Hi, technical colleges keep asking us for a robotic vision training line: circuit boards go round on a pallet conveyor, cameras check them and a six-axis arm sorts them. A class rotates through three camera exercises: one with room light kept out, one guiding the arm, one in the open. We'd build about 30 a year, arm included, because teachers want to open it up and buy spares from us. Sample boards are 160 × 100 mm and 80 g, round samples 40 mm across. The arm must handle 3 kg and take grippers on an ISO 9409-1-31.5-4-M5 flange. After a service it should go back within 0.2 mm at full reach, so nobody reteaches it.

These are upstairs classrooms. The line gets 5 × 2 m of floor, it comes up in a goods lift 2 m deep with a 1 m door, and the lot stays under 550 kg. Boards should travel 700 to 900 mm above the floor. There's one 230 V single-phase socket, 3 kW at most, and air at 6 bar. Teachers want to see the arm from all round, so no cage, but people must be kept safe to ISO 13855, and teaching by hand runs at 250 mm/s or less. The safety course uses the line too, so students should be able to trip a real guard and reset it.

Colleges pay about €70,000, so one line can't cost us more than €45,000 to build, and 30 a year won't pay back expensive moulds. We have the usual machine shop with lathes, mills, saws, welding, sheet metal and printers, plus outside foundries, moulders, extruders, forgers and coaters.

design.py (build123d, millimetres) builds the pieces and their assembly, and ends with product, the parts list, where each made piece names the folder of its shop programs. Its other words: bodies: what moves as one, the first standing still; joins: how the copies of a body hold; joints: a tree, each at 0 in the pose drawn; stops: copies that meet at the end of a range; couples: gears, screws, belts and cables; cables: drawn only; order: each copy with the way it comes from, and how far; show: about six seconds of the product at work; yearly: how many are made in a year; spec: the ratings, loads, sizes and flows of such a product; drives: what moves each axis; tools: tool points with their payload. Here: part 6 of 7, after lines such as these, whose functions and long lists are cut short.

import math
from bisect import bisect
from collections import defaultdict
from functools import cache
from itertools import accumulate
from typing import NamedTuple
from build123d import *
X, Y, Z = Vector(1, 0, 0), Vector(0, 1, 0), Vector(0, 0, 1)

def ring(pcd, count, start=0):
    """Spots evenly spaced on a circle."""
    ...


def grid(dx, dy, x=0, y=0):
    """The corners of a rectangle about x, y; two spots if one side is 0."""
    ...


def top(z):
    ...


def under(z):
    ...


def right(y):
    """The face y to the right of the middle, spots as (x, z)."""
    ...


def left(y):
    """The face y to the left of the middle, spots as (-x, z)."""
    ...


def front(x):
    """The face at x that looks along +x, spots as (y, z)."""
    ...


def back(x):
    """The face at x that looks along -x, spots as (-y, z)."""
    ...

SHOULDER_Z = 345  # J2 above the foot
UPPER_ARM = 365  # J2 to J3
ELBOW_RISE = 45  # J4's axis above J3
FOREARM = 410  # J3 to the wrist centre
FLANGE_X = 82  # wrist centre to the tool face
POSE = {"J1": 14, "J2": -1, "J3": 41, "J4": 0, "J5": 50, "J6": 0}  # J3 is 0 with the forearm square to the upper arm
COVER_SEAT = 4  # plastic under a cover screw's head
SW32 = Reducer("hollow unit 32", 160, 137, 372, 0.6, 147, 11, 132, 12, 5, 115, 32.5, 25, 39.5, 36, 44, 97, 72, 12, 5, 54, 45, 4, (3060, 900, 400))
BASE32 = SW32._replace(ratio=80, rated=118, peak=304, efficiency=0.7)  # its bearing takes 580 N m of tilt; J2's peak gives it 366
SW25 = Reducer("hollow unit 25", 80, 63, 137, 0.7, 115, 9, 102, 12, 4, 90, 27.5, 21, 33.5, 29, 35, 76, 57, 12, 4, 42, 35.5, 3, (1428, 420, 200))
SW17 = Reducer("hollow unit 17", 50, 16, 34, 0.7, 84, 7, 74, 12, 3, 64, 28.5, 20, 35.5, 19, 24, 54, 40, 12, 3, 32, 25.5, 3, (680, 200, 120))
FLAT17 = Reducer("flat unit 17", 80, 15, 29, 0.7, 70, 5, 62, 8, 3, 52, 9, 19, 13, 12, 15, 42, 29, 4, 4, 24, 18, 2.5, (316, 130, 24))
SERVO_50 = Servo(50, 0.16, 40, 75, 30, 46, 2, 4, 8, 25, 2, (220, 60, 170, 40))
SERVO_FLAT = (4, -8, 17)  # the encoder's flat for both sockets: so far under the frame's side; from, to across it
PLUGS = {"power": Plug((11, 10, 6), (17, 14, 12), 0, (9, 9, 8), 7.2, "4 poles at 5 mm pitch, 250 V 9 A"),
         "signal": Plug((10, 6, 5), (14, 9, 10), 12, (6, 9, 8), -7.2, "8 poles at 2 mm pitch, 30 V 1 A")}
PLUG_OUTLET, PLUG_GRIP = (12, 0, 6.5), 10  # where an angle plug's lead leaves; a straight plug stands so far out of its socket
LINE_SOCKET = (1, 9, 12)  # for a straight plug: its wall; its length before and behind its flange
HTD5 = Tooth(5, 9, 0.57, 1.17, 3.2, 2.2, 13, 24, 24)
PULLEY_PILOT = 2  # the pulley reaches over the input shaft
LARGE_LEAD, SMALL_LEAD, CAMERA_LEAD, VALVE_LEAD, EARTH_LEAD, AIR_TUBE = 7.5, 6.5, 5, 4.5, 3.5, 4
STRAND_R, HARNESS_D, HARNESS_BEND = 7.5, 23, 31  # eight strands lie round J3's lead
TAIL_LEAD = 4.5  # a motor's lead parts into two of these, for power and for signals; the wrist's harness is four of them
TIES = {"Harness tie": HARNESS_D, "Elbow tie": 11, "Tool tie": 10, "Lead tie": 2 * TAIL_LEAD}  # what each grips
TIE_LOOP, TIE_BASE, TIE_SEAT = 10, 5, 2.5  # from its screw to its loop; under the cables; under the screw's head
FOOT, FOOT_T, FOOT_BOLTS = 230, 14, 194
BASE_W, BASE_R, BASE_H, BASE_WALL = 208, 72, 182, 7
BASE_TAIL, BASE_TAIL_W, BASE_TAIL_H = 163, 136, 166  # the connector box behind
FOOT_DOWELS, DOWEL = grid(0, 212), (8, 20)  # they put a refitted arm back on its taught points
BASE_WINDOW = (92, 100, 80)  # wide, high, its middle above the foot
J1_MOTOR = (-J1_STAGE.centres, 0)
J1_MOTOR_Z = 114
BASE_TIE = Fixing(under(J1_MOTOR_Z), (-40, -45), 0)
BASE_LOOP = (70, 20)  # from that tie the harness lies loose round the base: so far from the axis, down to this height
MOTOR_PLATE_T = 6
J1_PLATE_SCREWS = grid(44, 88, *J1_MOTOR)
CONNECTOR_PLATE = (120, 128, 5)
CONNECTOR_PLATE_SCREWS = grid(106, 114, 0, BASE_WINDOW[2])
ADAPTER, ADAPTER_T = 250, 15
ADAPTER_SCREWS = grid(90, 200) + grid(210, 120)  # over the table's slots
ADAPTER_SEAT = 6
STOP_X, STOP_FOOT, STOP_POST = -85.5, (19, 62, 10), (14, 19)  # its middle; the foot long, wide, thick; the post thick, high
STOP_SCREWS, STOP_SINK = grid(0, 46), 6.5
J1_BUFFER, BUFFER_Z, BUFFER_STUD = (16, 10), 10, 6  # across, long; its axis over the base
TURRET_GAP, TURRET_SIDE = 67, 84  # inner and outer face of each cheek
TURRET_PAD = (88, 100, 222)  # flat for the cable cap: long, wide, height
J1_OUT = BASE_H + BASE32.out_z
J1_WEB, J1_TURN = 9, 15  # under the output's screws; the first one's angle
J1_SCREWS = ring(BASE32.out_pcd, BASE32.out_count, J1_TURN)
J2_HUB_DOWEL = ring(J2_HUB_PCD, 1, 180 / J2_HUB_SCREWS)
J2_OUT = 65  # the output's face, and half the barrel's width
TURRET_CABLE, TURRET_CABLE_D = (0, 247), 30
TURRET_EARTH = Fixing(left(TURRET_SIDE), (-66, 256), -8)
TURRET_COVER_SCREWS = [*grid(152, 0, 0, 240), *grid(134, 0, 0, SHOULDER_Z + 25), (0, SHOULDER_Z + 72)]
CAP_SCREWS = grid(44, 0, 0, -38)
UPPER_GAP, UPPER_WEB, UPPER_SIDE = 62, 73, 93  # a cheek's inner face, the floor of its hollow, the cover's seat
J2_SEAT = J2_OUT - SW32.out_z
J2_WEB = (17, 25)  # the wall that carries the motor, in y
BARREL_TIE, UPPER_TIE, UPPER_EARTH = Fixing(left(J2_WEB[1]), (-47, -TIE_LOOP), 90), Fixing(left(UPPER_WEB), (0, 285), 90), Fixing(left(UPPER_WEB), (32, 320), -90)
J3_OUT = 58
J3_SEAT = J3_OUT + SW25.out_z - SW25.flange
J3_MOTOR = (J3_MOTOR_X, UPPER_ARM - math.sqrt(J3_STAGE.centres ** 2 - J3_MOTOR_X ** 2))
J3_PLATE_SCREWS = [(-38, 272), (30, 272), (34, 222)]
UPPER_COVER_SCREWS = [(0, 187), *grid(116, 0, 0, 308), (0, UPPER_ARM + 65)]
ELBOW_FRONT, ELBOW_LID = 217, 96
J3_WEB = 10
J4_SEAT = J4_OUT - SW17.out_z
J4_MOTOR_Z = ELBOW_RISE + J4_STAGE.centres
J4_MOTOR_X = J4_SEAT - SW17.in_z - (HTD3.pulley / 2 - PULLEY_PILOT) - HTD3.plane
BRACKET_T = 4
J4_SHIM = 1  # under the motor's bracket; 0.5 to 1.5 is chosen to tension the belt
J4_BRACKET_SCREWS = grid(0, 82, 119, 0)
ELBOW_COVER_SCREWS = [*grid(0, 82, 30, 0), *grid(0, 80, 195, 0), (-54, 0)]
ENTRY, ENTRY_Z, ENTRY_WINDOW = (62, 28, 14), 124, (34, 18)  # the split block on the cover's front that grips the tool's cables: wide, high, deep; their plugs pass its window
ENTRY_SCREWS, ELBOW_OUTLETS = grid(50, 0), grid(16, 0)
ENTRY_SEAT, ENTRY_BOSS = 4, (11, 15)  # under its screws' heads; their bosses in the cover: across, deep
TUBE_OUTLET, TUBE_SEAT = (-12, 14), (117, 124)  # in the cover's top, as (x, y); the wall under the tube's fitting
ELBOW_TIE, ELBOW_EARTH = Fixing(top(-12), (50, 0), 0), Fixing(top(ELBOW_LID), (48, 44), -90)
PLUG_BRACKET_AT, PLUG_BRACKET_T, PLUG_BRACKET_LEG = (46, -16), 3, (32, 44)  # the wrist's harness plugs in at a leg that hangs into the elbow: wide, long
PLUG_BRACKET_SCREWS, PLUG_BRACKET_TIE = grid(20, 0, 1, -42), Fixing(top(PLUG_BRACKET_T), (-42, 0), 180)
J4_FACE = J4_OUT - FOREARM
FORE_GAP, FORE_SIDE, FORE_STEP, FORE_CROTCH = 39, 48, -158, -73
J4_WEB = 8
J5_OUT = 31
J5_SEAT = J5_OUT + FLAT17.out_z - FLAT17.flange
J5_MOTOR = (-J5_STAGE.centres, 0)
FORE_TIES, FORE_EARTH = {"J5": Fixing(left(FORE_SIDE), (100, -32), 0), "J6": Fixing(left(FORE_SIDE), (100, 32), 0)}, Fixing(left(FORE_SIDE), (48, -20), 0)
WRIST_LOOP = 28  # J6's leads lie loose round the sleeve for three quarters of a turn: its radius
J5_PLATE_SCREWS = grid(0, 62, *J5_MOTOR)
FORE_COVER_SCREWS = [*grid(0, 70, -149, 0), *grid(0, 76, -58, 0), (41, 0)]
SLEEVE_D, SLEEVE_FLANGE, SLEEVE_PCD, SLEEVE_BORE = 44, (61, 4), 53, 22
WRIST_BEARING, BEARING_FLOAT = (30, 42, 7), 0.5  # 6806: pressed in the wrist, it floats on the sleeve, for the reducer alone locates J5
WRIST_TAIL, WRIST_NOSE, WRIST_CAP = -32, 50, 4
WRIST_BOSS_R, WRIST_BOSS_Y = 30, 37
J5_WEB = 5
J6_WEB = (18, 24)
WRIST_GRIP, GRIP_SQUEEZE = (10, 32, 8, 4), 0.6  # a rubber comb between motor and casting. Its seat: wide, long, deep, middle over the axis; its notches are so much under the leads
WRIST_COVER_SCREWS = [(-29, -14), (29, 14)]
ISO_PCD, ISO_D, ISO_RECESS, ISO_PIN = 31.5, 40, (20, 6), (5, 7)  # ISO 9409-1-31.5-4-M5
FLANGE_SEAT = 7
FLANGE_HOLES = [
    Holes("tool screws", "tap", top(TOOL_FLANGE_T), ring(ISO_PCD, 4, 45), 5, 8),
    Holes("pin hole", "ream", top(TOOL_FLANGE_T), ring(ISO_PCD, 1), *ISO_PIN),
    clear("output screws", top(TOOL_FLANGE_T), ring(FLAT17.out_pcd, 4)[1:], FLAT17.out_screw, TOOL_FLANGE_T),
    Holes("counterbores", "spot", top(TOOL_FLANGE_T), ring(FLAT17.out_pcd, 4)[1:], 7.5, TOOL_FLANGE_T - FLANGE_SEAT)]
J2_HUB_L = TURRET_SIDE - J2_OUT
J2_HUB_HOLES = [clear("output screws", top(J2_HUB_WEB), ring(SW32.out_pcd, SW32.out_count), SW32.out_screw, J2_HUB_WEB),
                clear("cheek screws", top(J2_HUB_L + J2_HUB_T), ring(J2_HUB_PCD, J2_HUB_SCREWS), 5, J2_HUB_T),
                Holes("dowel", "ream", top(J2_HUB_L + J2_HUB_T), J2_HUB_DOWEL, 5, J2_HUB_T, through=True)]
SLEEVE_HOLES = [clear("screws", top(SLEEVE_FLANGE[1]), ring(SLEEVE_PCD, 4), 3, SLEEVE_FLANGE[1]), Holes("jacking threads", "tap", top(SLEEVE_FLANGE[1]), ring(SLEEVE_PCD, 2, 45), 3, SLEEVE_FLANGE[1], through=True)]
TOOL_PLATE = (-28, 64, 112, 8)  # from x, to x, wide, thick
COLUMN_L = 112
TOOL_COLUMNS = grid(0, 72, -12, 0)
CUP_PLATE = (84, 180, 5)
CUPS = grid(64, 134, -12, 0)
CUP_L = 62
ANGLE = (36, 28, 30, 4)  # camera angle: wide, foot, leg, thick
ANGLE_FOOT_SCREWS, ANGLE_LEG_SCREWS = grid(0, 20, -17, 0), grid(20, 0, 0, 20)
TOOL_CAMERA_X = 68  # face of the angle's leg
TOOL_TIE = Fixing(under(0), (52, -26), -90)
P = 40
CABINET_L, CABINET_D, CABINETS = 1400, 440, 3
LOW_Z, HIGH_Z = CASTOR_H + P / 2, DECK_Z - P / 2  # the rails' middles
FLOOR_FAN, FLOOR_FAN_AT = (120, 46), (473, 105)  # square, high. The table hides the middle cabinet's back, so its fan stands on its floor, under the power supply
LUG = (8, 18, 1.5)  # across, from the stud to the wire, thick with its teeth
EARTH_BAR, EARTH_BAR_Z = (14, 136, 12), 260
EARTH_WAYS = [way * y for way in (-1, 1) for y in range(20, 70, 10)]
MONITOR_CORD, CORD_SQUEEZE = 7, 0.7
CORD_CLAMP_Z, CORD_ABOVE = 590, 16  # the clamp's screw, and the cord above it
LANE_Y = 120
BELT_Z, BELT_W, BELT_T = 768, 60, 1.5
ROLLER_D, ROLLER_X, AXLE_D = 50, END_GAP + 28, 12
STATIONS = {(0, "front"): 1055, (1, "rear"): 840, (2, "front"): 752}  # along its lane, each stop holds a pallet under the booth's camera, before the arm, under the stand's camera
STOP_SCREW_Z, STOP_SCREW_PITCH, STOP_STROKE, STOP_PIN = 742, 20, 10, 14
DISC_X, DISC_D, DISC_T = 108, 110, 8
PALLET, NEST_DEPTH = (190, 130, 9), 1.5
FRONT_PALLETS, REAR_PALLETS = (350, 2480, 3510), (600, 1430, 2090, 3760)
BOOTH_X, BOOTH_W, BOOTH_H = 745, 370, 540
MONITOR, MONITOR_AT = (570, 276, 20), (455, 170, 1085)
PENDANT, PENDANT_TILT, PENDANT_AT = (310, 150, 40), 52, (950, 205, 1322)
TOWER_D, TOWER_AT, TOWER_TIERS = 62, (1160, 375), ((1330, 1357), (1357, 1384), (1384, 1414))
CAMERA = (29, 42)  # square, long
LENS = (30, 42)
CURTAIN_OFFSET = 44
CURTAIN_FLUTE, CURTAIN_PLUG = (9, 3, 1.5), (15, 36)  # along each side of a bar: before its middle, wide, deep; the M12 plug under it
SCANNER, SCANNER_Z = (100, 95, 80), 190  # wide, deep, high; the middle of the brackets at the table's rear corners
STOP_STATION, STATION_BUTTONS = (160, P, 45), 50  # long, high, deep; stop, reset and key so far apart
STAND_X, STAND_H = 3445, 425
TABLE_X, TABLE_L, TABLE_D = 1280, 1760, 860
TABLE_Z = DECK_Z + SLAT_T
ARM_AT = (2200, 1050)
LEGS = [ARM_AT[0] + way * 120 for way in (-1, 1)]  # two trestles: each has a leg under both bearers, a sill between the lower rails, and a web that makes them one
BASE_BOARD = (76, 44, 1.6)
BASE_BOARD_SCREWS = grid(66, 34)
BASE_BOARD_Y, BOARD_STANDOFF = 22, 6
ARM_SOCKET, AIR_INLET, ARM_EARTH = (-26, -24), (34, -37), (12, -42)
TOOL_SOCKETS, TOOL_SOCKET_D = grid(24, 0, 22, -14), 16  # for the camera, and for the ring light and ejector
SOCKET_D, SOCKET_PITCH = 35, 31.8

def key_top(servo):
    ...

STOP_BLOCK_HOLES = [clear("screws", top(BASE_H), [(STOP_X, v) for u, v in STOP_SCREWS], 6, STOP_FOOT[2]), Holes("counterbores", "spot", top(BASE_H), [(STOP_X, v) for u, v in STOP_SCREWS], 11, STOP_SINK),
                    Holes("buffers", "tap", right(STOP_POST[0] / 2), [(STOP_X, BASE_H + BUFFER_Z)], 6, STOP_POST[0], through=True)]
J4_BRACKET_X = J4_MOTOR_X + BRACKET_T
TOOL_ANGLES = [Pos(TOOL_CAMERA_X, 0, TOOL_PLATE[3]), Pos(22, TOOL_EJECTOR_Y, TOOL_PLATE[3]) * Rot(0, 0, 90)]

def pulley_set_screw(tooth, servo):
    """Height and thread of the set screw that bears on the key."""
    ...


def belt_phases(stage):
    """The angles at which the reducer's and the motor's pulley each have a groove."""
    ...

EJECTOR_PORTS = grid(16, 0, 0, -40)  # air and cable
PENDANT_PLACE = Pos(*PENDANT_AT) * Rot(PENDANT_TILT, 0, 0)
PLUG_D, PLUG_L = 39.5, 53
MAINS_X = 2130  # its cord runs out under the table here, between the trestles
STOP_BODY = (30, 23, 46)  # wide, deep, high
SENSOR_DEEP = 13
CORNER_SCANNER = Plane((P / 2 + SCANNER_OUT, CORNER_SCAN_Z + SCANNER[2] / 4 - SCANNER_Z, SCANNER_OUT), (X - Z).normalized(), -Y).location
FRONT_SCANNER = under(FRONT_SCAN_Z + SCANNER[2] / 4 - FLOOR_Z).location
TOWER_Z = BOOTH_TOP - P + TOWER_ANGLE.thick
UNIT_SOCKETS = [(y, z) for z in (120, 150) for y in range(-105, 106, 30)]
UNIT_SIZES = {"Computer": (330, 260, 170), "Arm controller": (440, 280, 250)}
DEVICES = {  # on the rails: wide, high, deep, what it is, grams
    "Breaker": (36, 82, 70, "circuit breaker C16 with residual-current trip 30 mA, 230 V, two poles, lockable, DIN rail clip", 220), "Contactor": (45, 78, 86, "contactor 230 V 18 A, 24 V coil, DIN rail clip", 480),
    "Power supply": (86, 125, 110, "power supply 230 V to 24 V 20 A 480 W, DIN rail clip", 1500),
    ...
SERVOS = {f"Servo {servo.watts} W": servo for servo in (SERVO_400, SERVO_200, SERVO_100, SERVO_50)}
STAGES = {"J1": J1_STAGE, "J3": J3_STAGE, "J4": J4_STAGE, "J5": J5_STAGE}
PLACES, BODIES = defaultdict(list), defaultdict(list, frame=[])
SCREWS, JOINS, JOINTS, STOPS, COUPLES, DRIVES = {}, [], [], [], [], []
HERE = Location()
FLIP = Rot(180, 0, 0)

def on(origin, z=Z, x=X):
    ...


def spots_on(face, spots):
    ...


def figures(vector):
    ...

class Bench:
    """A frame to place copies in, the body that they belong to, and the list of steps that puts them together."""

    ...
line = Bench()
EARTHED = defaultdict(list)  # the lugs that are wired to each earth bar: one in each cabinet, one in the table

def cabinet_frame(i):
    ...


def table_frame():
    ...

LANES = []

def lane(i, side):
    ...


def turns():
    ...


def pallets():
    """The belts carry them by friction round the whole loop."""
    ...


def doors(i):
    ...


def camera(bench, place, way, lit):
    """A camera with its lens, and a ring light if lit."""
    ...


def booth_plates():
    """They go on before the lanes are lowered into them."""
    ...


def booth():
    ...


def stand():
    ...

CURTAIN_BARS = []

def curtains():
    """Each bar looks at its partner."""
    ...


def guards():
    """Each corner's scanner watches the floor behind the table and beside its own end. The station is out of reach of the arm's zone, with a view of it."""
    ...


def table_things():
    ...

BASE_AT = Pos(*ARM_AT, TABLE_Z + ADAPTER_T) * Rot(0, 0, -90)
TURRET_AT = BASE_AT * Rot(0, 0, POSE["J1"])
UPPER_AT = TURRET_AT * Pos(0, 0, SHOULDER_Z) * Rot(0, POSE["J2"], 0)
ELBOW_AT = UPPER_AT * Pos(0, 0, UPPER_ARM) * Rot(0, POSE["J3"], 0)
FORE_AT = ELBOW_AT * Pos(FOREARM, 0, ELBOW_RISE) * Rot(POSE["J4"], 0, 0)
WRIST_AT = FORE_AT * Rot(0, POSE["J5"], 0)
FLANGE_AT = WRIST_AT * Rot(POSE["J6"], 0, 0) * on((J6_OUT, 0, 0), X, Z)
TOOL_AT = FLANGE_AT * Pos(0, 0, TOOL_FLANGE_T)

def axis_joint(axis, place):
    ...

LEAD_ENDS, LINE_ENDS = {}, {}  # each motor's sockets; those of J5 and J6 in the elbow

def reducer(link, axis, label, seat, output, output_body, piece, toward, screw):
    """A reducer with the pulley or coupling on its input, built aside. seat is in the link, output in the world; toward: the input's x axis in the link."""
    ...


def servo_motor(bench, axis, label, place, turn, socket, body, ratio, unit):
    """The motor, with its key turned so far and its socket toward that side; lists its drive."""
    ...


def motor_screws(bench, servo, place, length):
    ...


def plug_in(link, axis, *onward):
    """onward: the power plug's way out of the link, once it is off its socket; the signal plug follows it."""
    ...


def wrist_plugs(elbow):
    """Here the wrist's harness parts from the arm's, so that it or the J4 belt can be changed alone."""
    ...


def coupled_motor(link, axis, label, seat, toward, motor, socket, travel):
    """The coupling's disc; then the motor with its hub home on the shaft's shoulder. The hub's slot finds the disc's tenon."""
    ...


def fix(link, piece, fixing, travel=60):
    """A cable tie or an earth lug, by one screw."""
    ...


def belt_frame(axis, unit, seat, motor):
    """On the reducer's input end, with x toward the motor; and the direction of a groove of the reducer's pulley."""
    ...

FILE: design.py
def belted_motor(link, axis, label, unit, frame, motor, socket, mount, mount_at, driven, way, travel):
    """The motor with its plate and pulley, built aside and put in; then the belt."""
    servo, stage, body = SERVOS[label], STAGES[axis], f"{axis} motor"
    groove = Plane(motor.inverse() * frame * Rot(0, 0, belt_phases(stage)[1])).x_dir
    turn = math.degrees(math.atan2(groove.Y, groove.X))
    group = link.aside()
    group.put(mount, mount_at)
    servo_motor(group, axis, label, motor, turn, socket, body, stage.ratio, unit)
    motor_screws(group, servo, motor, 10 if servo.screw == 4 else 12)
    shaft = group.at(motor * Rot(0, 0, turn), body)
    pulley = shaft.put("Large motor pulley" if stage.tooth is HTD5 else "Small motor pulley")
    z, d = pulley_set_screw(stage.tooth, servo)
    length = 6 if d == 4 else 4
    shaft.screw(f"Set screw M{d}x{length}", front(key_top(servo) + length), [(0, z)])
    link.fit(body, group, way, travel)
    link.hinge(body, link.body, on(motor.position, -Plane(frame).z_dir, Plane(frame).x_dir))
    belt = link.put(f"{axis} belt", frame * Pos(0, 0, stage.tooth.pulley / 2 - PULLEY_PILOT), in_place="wound")  # an endless belt, slipped over the pulleys with the motor set back
    COUPLES.append({"follows": body, "drive": f"{axis} input", "between": [pulley, driven], "belt": belt})


def covers(link, piece, side, spots, screw, turn):
    """The same cover on both cheeks; turn takes the right one to the left."""
    for place in (HERE, turn):
        cheek = link.at(place)
        cheek.put(piece, HERE, -Y)
        cheek.screw(screw, right(side + COVER_SEAT), spots, 60)

def arm():
    """Every screw in its drives and tool goes in with threadlocker, as do the conveyor's set screws."""
    robot = Bench()
    base, turret, upper, elbow, fore, wrist, flange = (robot.at(at, body) for at, body in (
        (BASE_AT, "frame"), (TURRET_AT, "J1"), (UPPER_AT, "J2"), (ELBOW_AT, "J3"), (FORE_AT, "J4"), (WRIST_AT, "J5"), (FLANGE_AT, "J6")))
    for axis, place in (("J1", BASE_AT), ("J2", UPPER_AT * left(0).location), ("J3", ELBOW_AT * left(0).location), ("J4", FORE_AT * front(0).location), ("J5", FORE_AT * left(0).location), ("J6", FLANGE_AT)):
        axis_joint(axis, place)

    # J1
    base.put("Base")
    seat, motor = top(BASE_H).location, Pos(*J1_MOTOR, J1_MOTOR_Z)
    frame, toward = belt_frame("J1", BASE32, seat, motor)
    group, driven = reducer(base, "J1", "Base reducer", seat, TURRET_AT * seat * Rot(0, 0, J1_TURN), "J1", "J1 pulley", toward, "Screw M4x16")
    base.fit("J1 reducer", group, Z, 80)
    base.screw("Screw M5x20", top(BASE_H + BASE32.flange), ring(BASE32.pcd, BASE32.count))
    belted_motor(base, "J1", "Servo 400 W", BASE32, frame, motor, -X, "J1 motor plate", Pos(0, 0, J1_MOTOR_Z), driven, -Z, 180)
    base.screw("Hex screw M5x16", under(J1_MOTOR_Z), J1_PLATE_SCREWS, 150)  # a spanner reaches them through the rear window, to tension the belt with the arm in place
    plug_in(base, "J1", -Z * 60)
    fix(base, "Harness tie", BASE_TIE, 150)
    rear = back(-BASE_TAIL).location * Pos(0, BASE_WINDOW[2])
    panel = base.aside(rear)
    panel.put("Connector plate")
    outside = top(CONNECTOR_PLATE[2]).location
    panel.put("Arm socket", outside * Pos(*ARM_SOCKET))
    panel.screw("Button screw M3x8", outside * Pos(*ARM_SOCKET, 3), grid(SOCKET_PITCH, SOCKET_PITCH), 90)
    panel.put("Air fitting", outside * Pos(*AIR_INLET))
    panel.put("Thin nut", Pos(*AIR_INLET) * FLIP, -Z)
    for spot in TOOL_SOCKETS:
        panel.put("Tool socket", outside * Pos(*spot))
        panel.put("Button nut", Pos(*spot) * FLIP, -Z)
    lug = Pos(*ARM_EARTH) * FLIP * Rot(0, 0, 180)
    panel.put("Earth lug", lug, -Z)
    panel.screw("Button screw M4x6", lug * Pos(0, 0, LUG[2]))
    EARTHED["arm"].append(panel.at(lug))
    inside = Pos(0, BASE_BOARD_Y) * FLIP
    panel.step([panel.copy("Standoff", at) for at in spots_on(inside, BASE_BOARD_SCREWS)], -Z, 30)
    panel.put("Base board", inside * Pos(0, 0, BOARD_STANDOFF), -Z)
    panel.screw("Button screw M3x6", inside * Pos(0, 0, BOARD_STANDOFF + BASE_BOARD[2]), BASE_BOARD_SCREWS)
    base.fit("connector plate", panel, -X)
    base.screw("Button screw M4x12", back(-BASE_TAIL - CONNECTOR_PLATE[2]), CONNECTOR_PLATE_SCREWS)
    stop = base.aside()
    stop.put("Stop block")
    for side in (right, left):
        stop.put("Stop buffer", Pos(STOP_X, 0, BASE_H + BUFFER_Z) * side(STOP_POST[0] / 2).location, side(0).z_dir, 20)
    base.fit("hard stop", stop)
    base.screw("Screw M6x12", top(BASE_H - STOP_SINK), STOP_BLOCK_HOLES[0].spots)
    casting = turret.put("Turret")
    turret.screw("Screw M5x16", top(J1_OUT + J1_WEB), J1_SCREWS, 260)
    JOINS.append([turret.put("J1 liner", Pos(0, 0, J1_OUT + J1_WEB), Z, 320), casting, "snap"])
    turret.put("Cable cap", Pos(0, 0, TURRET_PAD[2]), Z, 220)
    turret.screw("Screw M4x10", top(TURRET_PAD[2] + COVER_SEAT), CAP_SCREWS, 220)
    JOINS.append([turret.put("Harness bush", left(TURRET_SIDE).location * Pos(*TURRET_CABLE), Y), casting, "press"])
    fix(turret, "Earth lug", TURRET_EARTH)

    # J2
    link = upper.aside()
    link.put("Upper arm")
    seat, shoulder = right(J2_SEAT).location, TURRET_AT * Pos(0, 0, SHOULDER_Z)
    group, _ = reducer(link, "J2", "Shoulder reducer", seat, shoulder * seat, "J1", "J2 coupling", X, "Screw M4x10")
    link.fit("J2 reducer", group, -Y, 100)
    link.screw("Screw M5x20", right(J2_SEAT + SW32.flange), ring(SW32.pcd, SW32.count))
    upper.fit("upper arm", link, Z, 220)
    hub = turret.at(Pos(0, 0, SHOULDER_Z) * right(J2_OUT).location)
    JOINS.append([hub.put("Pin", Pos(*J2_HUB_DOWEL[0], J2_HUB_L - 6)), casting, "press"])
    hub.put("Shoulder hub")
    hub.screw("Screw M5x20", J2_HUB_HOLES[0].face, J2_HUB_HOLES[0].spots)
    hub.screw("Screw M5x16", J2_HUB_HOLES[1].face, J2_HUB_HOLES[1].spots)
    fix(upper, "Harness tie", BARREL_TIE, 100)
    coupled_motor(upper, "J2", "Servo 400 W", seat, X, right(-J2_WEB[1]).location, Z, 140)
    plug_in(upper, "J2")
    fix(upper, "Harness tie", UPPER_TIE)
    fix(upper, "Earth lug", UPPER_EARTH)

    # J3
    elbow.put("Elbow", HERE, Plane(Rot(0, -POSE["J3"], 0)).z_dir, 220)
    unit = left(-J3_SEAT - SW25.flange).location
    seat, motor = Pos(0, 0, UPPER_ARM) * unit, right(UPPER_SIDE).location * Pos(*J3_MOTOR)
    frame, toward = belt_frame("J3", SW25, seat, motor)
    group, driven = reducer(upper, "J3", "Large reducer", seat, ELBOW_AT * unit, "J3", "Large pulley", toward, "Screw M3x14")
    upper.fit("J3 reducer", group, -Y)
    upper.screw("Screw M4x16", seat * FLIP, ring(SW25.pcd, SW25.count))
    elbow.screw("Screw M4x16", left(J3_WEB - J3_OUT), ring(SW25.out_pcd, SW25.out_count), 180)
    belted_motor(upper, "J3", "Servo 200 W", SW25, frame, motor, -Z, "J3 motor plate", right(UPPER_SIDE), driven, -Y, 120)
    upper.screw("Screw M5x14", right(UPPER_SIDE + MOTOR_PLATE_T), J3_PLATE_SCREWS)
    plug_in(upper, "J3", -X * 6, Y * 130)
    fix(elbow, "Harness tie", ELBOW_TIE, 150)
    fix(elbow, "Earth lug", ELBOW_EARTH)

    # J4
    seat, motor = front(J4_SEAT).location * Pos(0, ELBOW_RISE), front(J4_MOTOR_X).location * Pos(0, J4_MOTOR_Z)
    frame, toward = belt_frame("J4", SW17, seat, motor)
    group, driven = reducer(elbow, "J4", "Forearm reducer", seat, FORE_AT * front(J4_SEAT - FOREARM).location, "J4", "J4 pulley", toward, "Screw M3x10")
    elbow.fit("J4 reducer", group, X, 90)
    elbow.screw("Screw M3x12", seat * Pos(0, 0, SW17.flange), ring(SW17.pcd, SW17.count))
    elbow.put("J4 motor shim", top(ELBOW_LID))
    belted_motor(elbow, "J4", "Servo 100 W", SW17, frame, motor, -Z, "J4 motor bracket", Pos(J4_BRACKET_X, 0, ELBOW_LID + J4_SHIM), driven, Z, 60)
    elbow.screw("Screw M4x10", top(ELBOW_LID + J4_SHIM + BRACKET_T), J4_BRACKET_SCREWS, 70)
    plug_in(elbow, "J4", -X * 40, Z * 70)
    wrist_plugs(elbow)
    casting = fore.put("Forearm", HERE, X)
    root = front(J4_FACE + J4_WEB)
    fore.screw("Screw M3x12", root, ring(SW17.out_pcd, SW17.out_count), 250)
    JOINS.append([fore.put("J4 liner", root, X, 320), casting, "snap"])

    # J5
    casting = wrist.put("Wrist", HERE, Plane(Rot(0, -POSE["J5"], 0)).x_dir, 130)
    seat, motor = left(-J5_SEAT - FLAT17.flange).location, right(FORE_SIDE).location * Pos(*J5_MOTOR)
    frame, toward = belt_frame("J5", FLAT17, seat, motor)
    group, driven = reducer(fore, "J5", "Wrist reducer", seat, WRIST_AT * seat * Rot(0, 0, 45), "J5", "J5 pulley", toward, "Screw M2.5x10")
    fore.fit("J5 reducer", group, -Y)
    fore.screw("Screw M3x10", seat * FLIP, ring(FLAT17.pcd, FLAT17.count))
    wrist.screw("Screw M4x10", left(J5_WEB - J5_OUT), ring(FLAT17.out_pcd, FLAT17.out_count, 45), 110)
    seat = left(WRIST_BOSS_Y - WRIST_BEARING[2])
    rings = wrist.step([wrist.copy("Wrist bearing outer ring", seat), wrist.copy("Wrist bearing inner ring", seat, "J4")], Y)
    sleeve = fore.put("Wrist sleeve", left(FORE_SIDE), Y)
    JOINS.extend([[rings[0], casting, "press"], [fore.put("Cable bush", left(FORE_SIDE + SLEEVE_FLANGE[1]), Y), sleeve, "snap"]])
    fore.screw("Screw M3x10", left(FORE_SIDE + SLEEVE_FLANGE[1]), SLEEVE_HOLES[0].spots)
    belted_motor(fore, "J5", "Servo 100 W", FLAT17, frame, motor, -X, "J5 motor plate", right(FORE_SIDE), driven, -Y, 110)
    fore.screw("Screw M4x10", right(FORE_SIDE + BRACKET_T), J5_PLATE_SCREWS)
    plug_in(fore, "J5", Y * 60)
    for tie in FORE_TIES.values():
        fix(fore, "Lead tie", tie)
    fix(fore, "Earth lug", FORE_EARTH)

    # J6
    seat = front(WRIST_NOSE).location
    group, _ = reducer(wrist, "J6", "Wrist reducer", seat, FLANGE_AT * Pos(0, 0, -FLAT17.out_z), "J6", "J6 coupling", Z, "Screw M2.5x6")
    wrist.fit("J6 reducer", group, X)
    wrist.screw("Screw M3x10", front(WRIST_NOSE + FLAT17.flange), ring(FLAT17.pcd, FLAT17.count))
    coupled_motor(wrist, "J6", "Servo 50 W", seat, Z, on((J6_WEB[0], 0, 0), X, Z), Y, 160)
    wrist.put("Wrist grip", back(WRIST_TAIL + WRIST_GRIP[2]), [-X * (WRIST_GRIP[2] + 1), Z * 80])  # the cover keeps it in its seat
    plug_in(wrist, "J6", -X * 24, Z * 80)
    face = flange.put("Tool flange")
    flange.screw("Screw M4x12", top(FLANGE_SEAT), FLANGE_HOLES[2].spots)

    # covers
    wrist.put("Wrist cover", HERE, [-X * 26, Z * 90])
    wrist.screw("Screw M3x8", back(WRIST_TAIL - COVER_SEAT), WRIST_COVER_SCREWS, 70)
    covers(fore, "Forearm cover", FORE_SIDE, FORE_COVER_SCREWS, "Screw M3x8", FLIP)
    lid = elbow.aside()
    lid.put("Elbow cover")
    lid.put("Tube union", Pos(*TUBE_OUTLET, TUBE_SEAT[1]))
    lid.put("Thin nut", Pos(*TUBE_OUTLET, TUBE_SEAT[0]) * FLIP, -Z)
    entry = lid.at(front(ELBOW_FRONT).location * Pos(0, ENTRY_Z))
    entry.put("Cable entry")
    entry.screw("Tapping screw 4.8x16", top(ENTRY_SEAT), ENTRY_SCREWS)
    elbow.fit("elbow cover", lid, Z, 80)
    elbow.screw("Screw M4x10", top(ELBOW_LID + COVER_SEAT), ELBOW_COVER_SCREWS, 90)
    covers(upper, "Upper arm cover", UPPER_SIDE, UPPER_COVER_SCREWS, "Screw M4x10", Rot(0, 0, 180))
    covers(turret, "Shoulder cover", TURRET_SIDE, TURRET_COVER_SCREWS, "Screw M4x10", Rot(0, 0, 180))

    # onto the table
    mount = line.at(BASE_AT * Pos(0, 0, -ADAPTER_T))
    mount.nuts(top(0), ADAPTER_SCREWS)
    plate_copy = mount.put("Adapter plate")
    JOINS.extend([dowel, plate_copy, "press"] for dowel in mount.step([mount.copy("Dowel", at) for at in spots_on(top(ADAPTER_T + 8 - DOWEL[1]), FOOT_DOWELS)]))
    mount.screw("Screw M6x16", top(ADAPTER_SEAT), ADAPTER_SCREWS)
    line.fit("arm", robot, Z, 200)
    for u, v in grid(FOOT_BOLTS, FOOT_BOLTS):
        mount.screw("Screw M10x25", top(ADAPTER_T + FOOT_T - 2), [(u, v)], path=[Z * 40, Vector(u, v) * 2])

    # tool
    tool = line.at(TOOL_AT, "J6")
    head = tool.aside()
    holder = head.put("Tool plate")
    JOINS.append([head.put("Pin", Pos(ISO_PCD / 2, 0, TOOL_PLATE[3] - 14), -Z), holder, "press"])
    JOINS.append([head.put("Centring ring"), holder, "press"])
    fix(head, "Tool tie", TOOL_TIE)
    head.step([head.copy("Tool column", at) for at in spots_on(top(TOOL_PLATE[3]), TOOL_COLUMNS)])
    head.screw("Button screw M6x20", under(0), TOOL_COLUMNS)
    for place, piece in zip(TOOL_ANGLES, ("Camera", "Ejector")):
        corner = head.at(place)
        corner.put("Camera angle")
        corner.screw("Button screw M4x10", top(ANGLE[3]), ANGLE_FOOT_SCREWS)
        if piece == "Camera":
            camera(corner, Pos(CAMERA[0] / 2, 0, ANGLE_LEG_SCREWS[0][1] + 12) * Rot(0, 0, -90), X, True)
        else:
            corner.put(piece, back(0).location * Pos(0, ANGLE_LEG_SCREWS[0][1]), X)
        corner.screw("Button screw M3x8", back(-ANGLE[3]), ANGLE_LEG_SCREWS, 12)
    tool.fit("tool", head, Z, 30)
    tool.screw("Screw M5x14", top(TOOL_PLATE[3]), ring(ISO_PCD, 4, 45), 130)
    deck = TOOL_PLATE[3] + COLUMN_L
    cups = tool.aside(Pos(0, 0, deck))
    cups.put("Cup plate")
    cups.step([cups.copy("Cup stem", at) for at in spots_on(top(CUP_PLATE[2]), CUPS)])
    cups.step([cups.copy("Suction cup", at) for at in spots_on(top(CUP_PLATE[2] + CUP_L - 18), CUPS)])
    tool.fit("cups", cups, Z, 30)
    tool.screw("Button screw M6x16", top(deck + CUP_PLATE[2]), TOOL_COLUMNS)


for n in range(CABINETS):
    cabinet_frame(n)
table_frame()
booth_plates()
curtains()
guards()
for n in range(CABINETS):
    lane(n, "front")
    lane(n, "rear")
turns()
pallets()
booth()
stand()
arm()
table_things()
for n in range(CABINETS):
    doors(n)
line.put("Mains plug", on((MAINS_X, 1620, PLUG_D / 2), -Y))


# ================================================================ cables and air tubes

CABLES = []
DARK, PALE, BLUE, GREEN_YELLOW = "black rubber", "#d9dde4 plastic", "#4f9fc0 plastic", "#a6c32a plastic"


def cornered(way, cuts):
    """way: corners as (body, point). Gives a run, as (body, point, heading), that leaves each leg so far before its corner."""
    legs = [(b - a).normalized() for (_, a), (_, b) in zip(way, way[1:])]
    run = [(*way[0], legs[0])]
    for (body, corner), before, after, cut in zip(way[1:], legs, legs[1:], cuts):
        run += [(body, corner - before * cut, before), (body, corner + after * cut, after)]
    return run + [(*way[-1], legs[-1])]


def bent(way, radius):
    """A run whose corners have the radius, or as much as their legs allow."""
    legs = [b - a for (_, a), (_, b) in zip(way, way[1:])]
    cuts = [0, *(max(radius * math.tan(math.radians(a.get_angle(b)) / 2), 1) for a, b in zip(legs, legs[1:])), 0]
    shares = [min(1, 0.98 * leg.length / (a + b)) for leg, a, b in zip(legs, cuts, cuts[1:])]
    return cornered(way, [cut * min(pair) for cut, pair in zip(cuts[1:], zip(shares, shares[1:]))])


def lay(d, finish, run):
    CABLES.append({"d": d, "finish": finish, "through": [[body, figures(p), figures(heading)] for body, p, heading in run]})


def cable(d, finish, way, bend=5):
    """Each corner is rounded over bend diameters, or as far as its legs allow."""
    legs = [(b - a).length for (_, a), (_, b) in zip(way, way[1:])]
    lay(d, finish, cornered(way, [min(bend * d, 0.48 * before, 0.48 * after) for before, after in zip(legs, legs[1:])]))


def via(frame, body, *points):
    return [(body, (frame * Pos(*p)).position) for p in points]


def fixed(*points):
    return via(HERE, "frame", *points)


def from_copy(piece, index, *points):
    return via(PLACES[piece][index], "frame", *points)


def strand(run, angle, radius=STRAND_R):
    """One cable of a harness that follows the run."""
    before = run[0][2]
    side, out = before.cross(Z).normalized().rotate(Axis((0, 0, 0), before), angle), []
    for body, p, heading in run:
        side, before = side - (before + heading) * (side.dot(heading) / (1 + before.dot(heading))), heading
        out.append((body, p + side * radius, heading))
    return out


def backward(run):
    return [(body, p, -heading) for body, p, heading in run[::-1]]


def onward(run, ahead, way, radius):
    """The run goes straight on so far, and then by the way."""
    body, p, heading = run[-1]
    return run + bent([(body, p), (body, p + heading * ahead), *way], radius)[1:]


def coming(way, ahead, run, radius):
    return backward(onward(backward(run), ahead, way[::-1], radius))


def into_plug(axis, kind, straight):
    plug = LEAD_ENDS[axis][0][kind]
    return via(plug.frame, plug.body, Vector(PLUG_OUTLET) + X * straight, PLUG_OUTLET)


def into_plugs(axis, straight):
    return [into_plug(axis, kind, straight) for kind in PLUGS]


def on_line_plug(axis, kind, *along):
    """Points on the axis of a straight plug and its socket."""
    return via(LINE_ENDS[axis, kind].frame, "J3", *((0, 0, z) for z in along))


def motor_lead(d, run, ends):
    """A lead, and from its end a tail to each plug."""
    lay(d, DARK, run)
    for end in ends:
        lay(TAIL_LEAD, DARK, onward(run[-1:], 6.5, end, 3.1 * TAIL_LEAD))


def into_lug(link, body, lug, straight=12):
    return via(link * lug.place, body, (LUG[1] + straight, 0, 2.5), (LUG[1], 0, 2.5))


def in_tie(link, body, tie, name, *along):
    """Points on the axis of a tie's loop."""
    return via(link * tie.place, body, *((TIE_LOOP + x, 0, TIE_BASE + TIES[name] / 2) for x in along))


COIL, COIL_AT = (22, 13, 2), (80, -10, -84)  # the tool's leads end in a coil: radius, pitch, turns; its start on the tool


def tool_run():
    """The loop over the wrist. With its coil it is 730 long from the elbow's cover to the tool's tie; J6 at 360 degrees with J4 at 160 takes 650."""
    (r, pitch, turns), (x, y, z) = COIL, COIL_AT
    tool, coil = Bench(TOOL_AT), []
    for k in range(4 * turns + 2):
        out = Y.rotate(Axis.Z, -90 * k) * -1
        coil.append(("J6", Vector(tool.point(Vector(x, y, z + pitch * k / 4) + out * r)), Vector(tool.way((out.cross(Z) * 2 * math.pi * r + Z * pitch).normalized()))))
    return onward(coming(via(TOOL_AT, "J6", (x + 34, y - r + 12, z - 62), (x + 30, y - r, z - 30)), 28, coil, 24), 14, in_tie(TOOL_AT, "J6", TOOL_TIE, "Tool tie", -22, 4), 22)


def wrist_harness():
    """From its plugs and tie in the elbow it turns in the elbow's tail, and runs along the J4 axis to the ties on the forearm's cheek: 500 free, 320 degrees a metre at J4's limit.
    J6's leads go on round the sleeve to the grip in the wrist: 350 free, 345 degrees a metre at J5's limit."""
    bend, y = 3.1 * TAIL_LEAD, PLUG_BRACKET_AT[1]
    tied = in_tie(PLACES["Plug bracket"][0], "J3", PLUG_BRACKET_TIE, "Elbow tie", -3, 9)
    bundle = bent(tied + via(ELBOW_AT, "J3", (-34, y, 76), (-68, y, 76), (-68, 0, ELBOW_RISE)) + via(FORE_AT, "J4", (-176, 0, 0)), bend + TAIL_LEAD)
    for k, (axis, kind) in enumerate((("J5", "signal"), ("J5", "power"), ("J6", "power"), ("J6", "signal"))):
        run = backward(strand(backward(bundle), 45 + 90 * k, TAIL_LEAD / math.sqrt(2)))
        run = coming(on_line_plug(axis, kind, -PLUG_GRIP, -PLUG_GRIP - 9), 9, run, bend)
        out, z = TAIL_LEAD / 2 * (1 if kind == "signal" else -1), FORE_TIES[axis].spot[1]
        high, way = FORE_SIDE + TIE_BASE + TAIL_LEAD + out, math.copysign(9, z)
        run = onward(run, 4, via(FORE_AT, "J4", (-145 - out, out, way), (-145 - out, high + 2, way), (-124, high, z), (-104, high, z)), bend)
        if axis == "J5":
            run = onward(run, 18, via(FORE_AT, "J4", (-86, high + 2, 0)) + into_plug(axis, kind, 18 + out), bend)
        else:
            r, high, (x, z) = WRIST_LOOP, high + 3, (2, 5) if kind == "signal" else (0, 0)
            run = onward(run, 8, via(FORE_AT, "J4", (-70, high, r), (r, high, r), (r, high, -r), (-2, high, -r)), r)
            dive = via(WRIST_AT, "J5", (x, high + 7, z), (x, SERVO_50.frame / 2 - SERVO_FLAT[0] + PLUG_OUTLET[2], z))
            run = onward(run, 38, via(FORE_AT, "J4", (-40, high + 4, 1)) + dive + into_plug(axis, kind, 15), bend)
        lay(TAIL_LEAD, DARK, run)

def arm_cables():
    """From the base's sockets through the J1 liner, in a bow to the shoulder, up the left cheek and through the J3 axis. It is tied or gripped on both sides of each joint, and its leads bear 360 degrees of twist a metre.
    It is made and tested on the bench; its plugs go up through the liner one after another. With the loop in the base it is about 600 free at J1, 270 degrees a metre at the limit.
    The bow is 190 long between the turret's bush and the barrel; J2 at 120 degrees either way takes 170."""
    large, small, thin = (3.1 * d for d in (LARGE_LEAD, SMALL_LEAD, CAMERA_LEAD))  # bends
    low, r = TURRET_CABLE[1], 48
    (far, floor), tied = BASE_LOOP, J1_MOTOR_Z - TIE_BASE - HARNESS_D / 2
    slack = via(BASE_AT, "frame", (far, far, tied - 10), (far, -far, floor + 12), (0, -far, floor), (0, 0, floor))
    to_turret = in_tie(BASE_AT, "frame", BASE_TIE, "Harness tie", -4, 14) + slack + via(TURRET_AT, "J1", (0, 0, low))
    bow = via(TURRET_AT, "J1", (0, 110, low), (-66, 104, low - 3)) + via(UPPER_AT, "J2", (-66, 109, -29), (0, 111, -r), (0, 59, -r))
    barrel = in_tie(UPPER_AT, "J2", BARREL_TIE, "Harness tie", -38, 26) + via(UPPER_AT, "J2", (6, 34, 84), (-4, 38, 170))
    to_elbow = in_tie(UPPER_AT, "J2", UPPER_TIE, "Harness tie", -58, UPPER_ARM - UPPER_TIE.spot[1] - TIE_LOOP) + in_tie(ELBOW_AT, "J3", ELBOW_TIE, "Harness tie", -60, 4)
    harness = bent(to_turret + bow + barrel + to_elbow, HARNESS_BEND)
    at_bush, at_barrel, at_waist, at_cheek, at_elbow = 14, 26, 30, 34, 36  # how many of its points lie before each branch
    j2, earth, j4, air, j5, valve, j6, camera_lead = (strand(harness, 45 * k - 60) for k in range(8))

    def behind(spot, *depths):
        """In the base, behind a spot of the connector plate."""
        return via(BASE_AT, "frame", *((x - BASE_TAIL - CONNECTOR_PLATE[2], -spot[0], BASE_WINDOW[2] + spot[1]) for x in depths))

    def from_socket(run, turn, radius):
        u, v = ring(20, 1, turn)[0] if turn is not None else (0, 0)
        return coming(behind((ARM_SOCKET[0] + u, ARM_SOCKET[1] + v), 14, 30) + via(BASE_AT, "frame", (-106 - v / 2, 45 - 0.75 * u, 62 + 0.75 * v)), 34, run, radius)

    def from_far_side(spot, run, z):
        return coming(behind(spot, 12, 30) + via(BASE_AT, "frame", (-122, -38, z), (-36, -38, z), (-36, 52, z), (-70 + (z - 58) / 2, 62, z)), 28 + (58 - z) / 2, run, thin)

    # motors
    motor_lead(LARGE_LEAD, cornered(behind((ARM_SOCKET[0] + 8, ARM_SOCKET[1] - 8), 14, 22), []), into_plugs("J1", BASE_WINDOW[2] + ARM_SOCKET[1] - 33))
    motor_lead(LARGE_LEAD, onward(from_socket(j2[:at_barrel], 0, large), 32, via(UPPER_AT, "J2", (-6, 50, 34), (-6, 90, 34)), large), into_plugs("J2", 5))
    motor_lead(LARGE_LEAD, onward(from_socket(harness[:at_barrel + 2], None, large), 20, via(UPPER_AT, "J2", (-7, -42, 125), (-7, -42, 160)), large), into_plugs("J3", 24))
    motor_lead(SMALL_LEAD, onward(from_socket(j4, 270, small), 42, via(ELBOW_AT, "J3", (106, 20, 66)), small), into_plugs("J4", 26))
    behind_socket = sum(LINE_SOCKET[1:])
    for axis, run, turn, x, y in (("J5", j5, 180, 112, -12), ("J6", j6, 90, 102, -17)):
        motor_lead(SMALL_LEAD, onward(from_socket(run, turn, small), x - 64, via(ELBOW_AT, "J3", (x, y, 36)), small), [on_line_plug(axis, kind, behind_socket + x - 60, behind_socket) for kind in PLUGS])
    wrist_harness()

    # earth, from link to link; the wrist has it through its motor's lead
    lug = EARTHED["arm"][0].frame
    cable(2.5, GREEN_YELLOW, via(lug, "frame", (LUG[1], 0, 2.5), (LUG[1] + 4, 0, 26), (LUG[1] + 18, 8, 26), (LUG[1] + 18, 8, 14 - CONNECTOR_PLATE[2])))
    lugs = into_lug(TURRET_AT, "J1", TURRET_EARTH), into_lug(UPPER_AT, "J2", UPPER_EARTH, 18), into_lug(ELBOW_AT, "J3", ELBOW_EARTH), into_lug(FORE_AT, "J4", FORE_EARTH, 34)
    start = via(lug, "frame", (LUG[1], 0, 2.5), (LUG[1] + 4, 0, 30)) + via(BASE_AT, "frame", (-122, 42, 40))
    lay(EARTH_LEAD, GREEN_YELLOW, onward(coming(start, 34, earth[:at_bush], 12), 20, lugs[0], 12))
    lay(EARTH_LEAD, GREEN_YELLOW, onward(coming(lugs[0][::-1], 20, earth[at_bush:at_waist + 2], 12), 8, lugs[1], 12))
    lay(EARTH_LEAD, GREEN_YELLOW, onward(coming(lugs[1][::-1], 52, earth[at_waist + 3:at_cheek + 1], 12), 22, lugs[2], 12))
    lay(EARTH_LEAD, GREEN_YELLOW, bent(lugs[2][::-1] + via(ELBOW_AT, "J3", (ELBOW_EARTH.spot[0], 5.6, ELBOW_RISE)) + via(FORE_AT, "J4", (-150, 5.6, 0), (-150, 68, 0), (-120, 68, -19)) + lugs[3], 12))

    # the board's leads to the socket
    plugs = 10 + BASE_BOARD[2] + BOARD_STANDOFF - BASE_TAIL
    for y, z in ((33, 100), (-4.5, 85), (-33, 100)):
        cable(3, DARK, via(BASE_AT, "frame", (plugs, y, z), (-126, y, z)) + behind((ARM_SOCKET[0] + 6 - y / 6, ARM_SOCKET[1] + 12), 42, 14))

    # tool
    loop = tool_run()
    camera_plug = (TOOL_CAMERA_X + CAMERA[0] / 2 + 4, 0, TOOL_PLATE[3] + ANGLE_LEG_SCREWS[0][1] + 4 - CAMERA[1])
    ejector = TOOL_AT * TOOL_ANGLES[1] * back(0).location * Pos(0, ANGLE_LEG_SCREWS[0][1])
    ports = [via(TOOL_AT, "J6", (64, 104 + far, -11)) + via(ejector, "J6", (x, y, -42 - far), (x, y, -28)) for (x, y), far in zip(EJECTOR_PORTS, (20, 8))]
    ends = via(TOOL_AT, "J6", (camera_plug[0] + 4, 62, -28), (*camera_plug[:2], -28), camera_plug), ports[1]
    for k, (d, run, socket, (y, _), end) in enumerate(zip((CAMERA_LEAD, VALVE_LEAD), (camera_lead, valve), TOOL_SOCKETS, ELBOW_OUTLETS, ends)):
        side = math.copysign(28, y)
        inside = onward(from_far_side(socket, run, 52 + 6 * k), 20, via(ELBOW_AT, "J3", (90, side, 60), (90, side, ENTRY_Z), (172, side, ENTRY_Z), (196, y, ENTRY_Z), (ELBOW_FRONT + ENTRY[2] + 4, y, ENTRY_Z)), thin)
        outside = coming([inside[-1][:2]] + via(ELBOW_AT, "J3", (292, y, ENTRY_Z), (392, y, 212)), 60, strand(loop, 120 * k, 2.7), 70)
        lay(d, PALE, onward(inside + outside[1:], 22, end, thin))
    x, y = TUBE_OUTLET
    lay(AIR_TUBE, PALE, onward(from_far_side(AIR_INLET, air[:at_cheek], 44), 14, via(ELBOW_AT, "J3", (x, y, 50), (x, y, TUBE_SEAT[1] - 12)), thin))
    over = via(ELBOW_AT, "J3", (x, y, TUBE_SEAT[1] + 20), (x, y, 186), (44, -16, 152), (186, -8, 160), (335, 0, 246))
    lay(AIR_TUBE, PALE, onward(coming(over, 110, strand(loop, 240, 2.7), 70), 22, ports[0], thin))
    stems = TOOL_PLATE[3] + COLUMN_L - 22 + CUP_PLATE[2]
    for k, (x, y) in enumerate(CUPS):
        cable(AIR_TUBE, BLUE, via(ejector, "J6", (6 * k - 9, 22, -10), (6 * k - 9, 50 if k < 3 else 32, -10)) + via(TOOL_AT, "J6", *[(x, 60, stems - 30)] * (x < 0 and y < 0), (x, y, stems - (26 if k < 3 else 12)), (x, y, stems)))
    light = TOOL_PLATE[3] + ANGLE_LEG_SCREWS[0][1] + 12 + LENS[1]
    cable(3, DARK, via(ejector, "J6", (17, 10, -10), (40, 10, -10)) + via(TOOL_AT, "J6", (camera_plug[0] + 10, 40, 38), (camera_plug[0] + 10, 40, light)))


TAKEN = defaultdict(int)  # terminals, sockets, and places in the duct and in each grommet


def next_of(what):
    TAKEN[what] += 1
    return TAKEN[what] - 1


def terminal(name, index=0):
    """The next free terminal of a unit, and the way out of it."""
    k = next_of((name, index))
    if name in UNIT_SIZES:
        x, (y, z) = -UNIT_SIZES[name][0] / 2 - 12, UNIT_SOCKETS[k]
        return from_copy(name, 0, (x, y, z), (x - 70, y, z))
    if name in DEVICES:
        wide, high, deep = DEVICES[name][:3]
        x, y = 5 - wide / 2 + 9 * (k // 2), (high / 2 - 7) * (1 if k % 2 else -1)
        return from_copy(name, index, (x, y, 0.65 * deep), (x, y, 150))
    if name == "Earth bar":
        return from_copy(name, index, (0, EARTH_WAYS[k], EARTH_BAR[2]), (0, EARTH_WAYS[k], EARTH_BAR[2] + 26))
    if name == "Air unit":
        return from_copy(name, 0, (-20, 12 * k - 41, 25), (-45 - 12 * k, 12 * k - 41, 25), (-45 - 12 * k, 12 * k - 41, 150))
    x, y = 22 * (k % 4) - 33, 60 * (k // 4) - 30
    return from_copy(name, 0, (x, y, 50), (x, y, 150))


def wire(d, start, end, finish=DARK):
    """From a terminal through the cable rings inside the cabinets to the far end, which is given from its device inward."""
    k = next_of("duct")
    y, z = 104 + 13 * (k % 10), 404 + 14 * (k // 10)
    a, b = start[-1][1], end[-1][1]
    cable(d, finish, start + (fixed((a.X, y, z), (b.X, y, z)) if abs(a.X - b.X) > 90 else []) + end[::-1])


def grommet(piece, index, out, back):
    """The next free place in a grommet, passed along its axis from out to back."""
    u, v = [*ring(28, 8), (0, 0), *ring(41, 8, 22.5)][next_of((piece, index))]
    return from_copy(piece, index, (u, v, out), (u, v, back))


def down(x):
    """Through the deck's grommet nearest to x."""
    return grommet("Deck grommet", min(range(len(PLACES["Deck grommet"])), key=lambda k: abs(PLACES["Deck grommet"][k].position.X - x)), 28, -110)


def inward(cabinet):
    """Through the grommet in a cabinet's back; in the last cabinet, aside before the arm's controller."""
    if cabinet < CABINETS - 1:
        return grommet("Panel grommet", cabinet, -50, 90)
    way = grommet("Panel grommet", cabinet, -50, 30)
    return way + fixed(way[-1][1] + Vector(-60, -40, 0))


def through_table(side):
    """In at the table's left (0) or right (1) grommet, above the scanners' plane; over that side's web, and into the middle cabinet."""
    x, z = LEGS[side], 330 + 8 * next_of(("web", side))
    way = 1 if side else -1
    return grommet("Panel grommet", CABINETS + side, -60, 100) + fixed((x + way * 100, 1050, z + 150), (x + way * 60, 610, z), (x - way * 70, 610, z)) + inward(1)


def gripped(cabinet):
    """Through the gland in a cabinet's rear panel."""
    return from_copy("Cable gland", cabinet, (0, 0, 110), (0, 0, -110))


def earth_wires():
    """2.5 mm2 from each sheet's lug to its bar, on the floor if it is far; and from each bar to the earth terminals."""
    for index, bar in enumerate(PLACES["Earth bar"]):
        for k, lug in enumerate(EARTHED[index]):
            way = via(lug.frame, lug.body, (LUG[1], 0, 2.5), (LUG[1] + 26, 0, 2.5), (LUG[1] + 26, 0, 50))
            x, y, z = (bar.inverse() * Pos(way[-1][1])).position
            height, lane = (104, EARTH_BAR[2] + 14) if index < CABINETS else (340, EARTH_BAR[2] + 4)  # in the table they pass behind the webs
            side, low = math.copysign(36, x), height + 4 * k - EARTH_BAR_Z
            if math.hypot(x, z) > 200 and y < 200:
                way += via(bar, "frame", *([(x, low, z)] if z > 60 else []), *([(x, low, lane)] if abs(x) > 100 else []), (side, low, lane))
            cable(3.5, GREEN_YELLOW, way + via(bar, "frame", (side, EARTH_WAYS[k], EARTH_BAR[2] + 26)) + terminal("Earth bar", index)[::-1])
        onward = via(bar, "frame", (40, 0, 100)) if index < CABINETS else fixed((2180, 1150, 150), (2170, 700, 150)) + inward(1)
        wire(4, terminal("Terminal strip"), terminal("Earth bar", index) + onward, GREEN_YELLOW)


def line_cables():
    booth, behind, edge = CABINETS + 2, CABINET_D + 60, CABINET_D + TABLE_D
    near = [(k + 0.5) * CABINET_L + way for k, way in enumerate((150, 150, 150))]  # each station's grommet
    cable(10, DARK, terminal("Breaker") + gripped(1)[::-1] + fixed((MAINS_X, 720, 5), (MAINS_X, 1380, 5)) + from_copy("Mains plug", 0, (0, 0, 150), (0, 0, PLUG_L)))
    for d, source, load in ((8, ("Breaker",), ("Terminal strip",)), (7, ("Terminal strip",), ("Power supply",)), (7, ("Terminal strip",), ("Computer",)), (8, ("Terminal strip",), ("Contactor", 0)),
                            (8, ("Contactor", 0), ("Contactor", 1)), (8, ("Contactor", 1), ("Arm controller",)), (7, ("Terminal strip",), ("Arm controller",)),
                            (6, ("Power supply",), ("Circuit protector",)), *((5, ("Circuit protector",), (name,)) for name in ("Safety relay", "PLC", "Light controller")),
                            (4, ("Safety relay",), ("Contactor", 0)), (4, ("Safety relay",), ("Contactor", 1)), (8, ("Safety relay",), ("Arm controller",)), (4, ("PLC",), ("Safety relay",)),
                            *((d, (source,), ("Conveyor driver", k)) for k in (0, 1) for d, source in ((6, "Power supply"), (4, "Safety relay"), (4, "PLC"))),
                            (5, ("PLC",), ("Valve bank",)), *((4, (name,), ("Terminal strip",)) for name in ("PLC", "Light controller")), (6, ("PLC",), ("Computer",)), (6, ("Computer",), ("Arm controller",))):
        wire(d, terminal(*source), terminal(*load))
    for k, corner in enumerate((TABLE_X, TABLE_X + TABLE_L)):
        socket = via(PLACES["Safety scanner"][k] * CORNER_SCANNER, "frame", (0, 36, -SCANNER[2] / 2), (0, 36, -200))
        wire(5, terminal("Safety relay"), socket + fixed((corner + (120, -120)[k], edge + 14, 480)) + through_table(k))
    wire(5, terminal("Safety relay"), via(PLACES["Front scanner"][0] * FRONT_SCANNER, "frame", (0, -20, -SCANNER[2] / 2), (0, -20, -140)))
    wire(3, terminal("Circuit protector"), from_copy("Floor fan", 0, (-50, -50, FLOOR_FAN[1]), (-50, -50, 90), (-50, -130, 130)))
    for k in range(len(PLACES["Filter fan"])):
        wire(3, terminal("Circuit protector"), from_copy("Filter fan", k, (46, 0, 22), (46, 0, 44), (46, 120, 44)))
    wire(6, terminal("Safety relay"), from_copy("Stop station", 0, *((0, y, STOP_STATION[2] / 2) for y in (-P / 2 - 14, 3 - HIGH_Z))) + fixed((4235, 540, 3), (4080, 590, 3), (3640, 590, 100)) + inward(2))
    for k in range(2 * CABINETS):
        wire(6, terminal("Conveyor driver", k // CABINETS), from_copy("Gear motor", k, (0, -29, -85), (0, -75, -85)))
    for k, motor in enumerate(PLACES["Disc motor"]):
        wire(4, terminal("Conveyor driver", k), from_copy("Disc motor", k, (16.5, 0, -36)) + down(motor.position.X))
    for k in range(CABINETS):
        wire(3, terminal("PLC"), from_copy("Pallet sensor", k, (0, SENSOR_DEEP, 10), (0, 30, 10)) + down(near[k]))
        for d, source, finish, z in ((3, "PLC", DARK, 14), (4, "Valve bank", BLUE, -14)):
            wire(d, terminal(source), from_copy("Stop cylinder", k, (0, STOP_BODY[1], z), (0, 52, z)) + down(near[k]), finish)
    for piece in ("Power button", "USB socket"):
        for k in range(len(PLACES[piece])):
            wire(3, terminal("Computer"), from_copy(piece, k, (0, 0, -20), (0, 0, -45), (0, 80, -45)))

    riser = BOOTH_X + 55
    wire(5, terminal("PLC"), from_copy("Touch panel", 0, (-90, -40, -32), (-90, -40, -210)) + down(riser))
    wire(6, terminal("Computer"), from_copy("Camera", 0, (0, 4, -50), (0, 4, -95)) + fixed((riser + 20, 230, 1100)) + down(riser))
    wire(3, terminal("Light controller"), from_copy("Ring light", 0, (40, 0, 0), (40, 0, -30)) + fixed((riser + 10, 205, 990)) + down(riser))
    clamped = from_copy("Cord clamp", 0, *((x, CORD_ABOVE, (MONITOR_CORD - CORD_SQUEEZE) / 2) for x in (70, -70)))
    for source, x, held in (("Computer", 225, []), ("Terminal strip", 200, clamped)):
        wire(MONITOR_CORD, terminal(source), from_copy("Monitor", 0, (x, -112, -22), (x, -112, -52)) + fixed((MONITOR_AT[0] + x, 222, 850)) + down(MONITOR_AT[0] + x) + held)
    wire(5, terminal("PLC"), fixed((TOWER_AT[0] + 11, TOWER_AT[1], TOWER_Z + 25), (TOWER_AT[0] + 50, TOWER_AT[1], TOWER_Z + 25), (1150, behind, 1090)) + grommet("Panel grommet", booth, -60, 150) + down(riser))
    wire(9, terminal("Arm controller"), via(PENDANT_PLACE, "frame", (-PENDANT[0] / 2 - 24, 0, 0), (-PENDANT[0] / 2 - 70, 0, 0)) + fixed((715, 330, 1240), (700, behind, 1120), (693, behind + 60, 400)) + gripped(0))
    wire(6, terminal("Computer"), from_copy("Camera", 1, (0, 4, -50), (0, 4, -75), (0, 40, -75)) + fixed((STAND_X - 32, 215, 1100), (STAND_X - 40, 220, 780)) + down(STAND_X - 60))

    feeds = [fixed((290, 470, 640), (620, 470, 300)) + inward(0), fixed((1070, edge + 60, 640), (1560, edge + 40, 600)) + through_table(0),
             fixed((1185, -95, 620), (1130, -95, 370), (1185, -90, 170), (1160, -60, 70), (1210, -50, 3), (1400, -45, 3), (1530, -15, 3), (1520, 200, 3), (1200, 300, 3), (1100, 560, 3), (850, 560, 100)) + inward(0),
             fixed((4258, -8, 640), (4325, -10, 520), (4235, 0, 400), (4270, 0, 140), (4150, 120, 3), (4000, 540, 3), (3620, 560, 100)) + inward(2),
             fixed((3250, edge + 60, 640), (2760, edge + 40, 600)) + through_table(1), fixed((3880, 470, 640), (3700, 470, 300)) + inward(2)]
    for bar, feed in zip(CURTAIN_BARS, feeds):
        way = via(bar.frame, "frame", (CURTAIN_OFFSET, 0, -CURTAIN_PLUG[1]), (CURTAIN_OFFSET, 0, -120)) + feed
        cable(5, DARK, way, 30)
        wire(5, terminal("Safety relay"), way[-1:])

    rear = -BASE_TAIL - CONNECTOR_PLATE[2]
    socket, inlet = ((-u, BASE_WINDOW[2] + v) for u, v in (ARM_SOCKET, AIR_INLET))
    cable(16, DARK, via(BASE_AT, "frame", (rear - 66, *socket), (rear - 170, *socket)) + fixed((2300, edge + 110, 600)) + from_copy("Panel grommet", CABINETS + 1, (0, 0, -110), (0, 0, 230))
          + fixed((2700, 1030, 8), (3350, 760, 8), (3520, 700, 130)) + gripped(2) + terminal("Arm controller")[::-1])
    for (u, v), source, y in zip(TOOL_SOCKETS, ("Computer", "Terminal strip"), (40, 52)):
        wire(6, terminal(source), via(BASE_AT, "frame", *((rear - x, -u, BASE_WINDOW[2] + v) for x in (46, 110))) + fixed((2050, edge + y, 680)) + through_table(0))
    wire(6, terminal("Air unit"), via(BASE_AT, "frame", (rear - 20, *inlet), (rear - 70, *inlet)) + fixed((2060, edge, 770), (1960, edge - 20, TABLE_Z + 30), (1780, edge - 10, TABLE_Z + 30), (1730, edge + 60, 690))
         + through_table(0), BLUE)
    wire(6, terminal("Air unit"), terminal("Valve bank"), BLUE)
    wire(8, terminal("Air unit"), fixed((3620, 1100, 4), (3590, 620, 4)) + inward(2), BLUE)


arm_cables()
line_cables()
earth_wires()
INLET, STEM = Bench(PLACES["Air fitting"][0]), Bench(PLACES["Cup stem"][0])
FLOWS = [{"of": "air", "bar": 6, "in": INLET.point(0, 0, 18), "out": INLET.point(0, 0, -10), "bore": 4},
         {"of": "air", "bar": 0.8, "in": STEM.point(0, 0, CUP_L - 2), "out": STEM.point(0, 0, -20), "bore": 2}]



TOOL_POINT = (TOOL_COLUMNS[0][0], 0, TOOL_PLATE[3] + COLUMN_L + CUP_PLATE[2] + CUP_L)


def reach(x, y, z, turn=0, **other):
    heading = math.radians(turn)
    dx, dy = x - ARM_AT[0] - TOOL_POINT[0] * math.sin(heading), y - ARM_AT[1] + TOOL_POINT[0] * math.cos(heading)
    out, up = math.hypot(dx, dy), z + TOOL_POINT[2] + FLANGE_X - TABLE_Z - ADAPTER_T - SHOULDER_Z
    fore, span = math.hypot(FOREARM, ELBOW_RISE), math.hypot(out, up)
    j1 = math.degrees(math.atan2(dx, -dy))
    j2 = math.degrees(math.atan2(out, up) - math.acos((UPPER_ARM ** 2 + span ** 2 - fore ** 2) / (2 * UPPER_ARM * span)))
    j3 = 90 - math.degrees(math.acos((UPPER_ARM ** 2 + fore ** 2 - span ** 2) / (2 * UPPER_ARM * fore)) - math.atan2(ELBOW_RISE, FOREARM))
    angles = {"J1": j1, "J2": j2, "J3": j3, "J4": 0, "J5": 90 - j2 - j3, "J6": j1 - turn, **other}
    return {axis: round(angle - POSE[axis], 2) for axis, angle in angles.items()}


def conveyor(run):
    """All belts, discs and pallets, so far along."""
    return {**{label: round(360 * run / (math.pi * (ROLLER_D + BELT_T))) for label in LANES}, **{f"{side} disc": round(360 * run / (math.pi * DISC_D)) for side in ("left", "right")},
            **{f"pallet {k + 1}": run for k in range(len(PLACES["Pallet"]))}}


PALLET_RUN = 300  # one stroke of the line
PICK = (2 * CABINET_L - STATIONS[1, "rear"] + (STOP_PIN + PALLET[0]) / 2, CABINET_D - LANE_Y)
TO_STOP = REAR_PALLETS[2] - PICK[0]  # the pallet before the arm runs so far to its stop
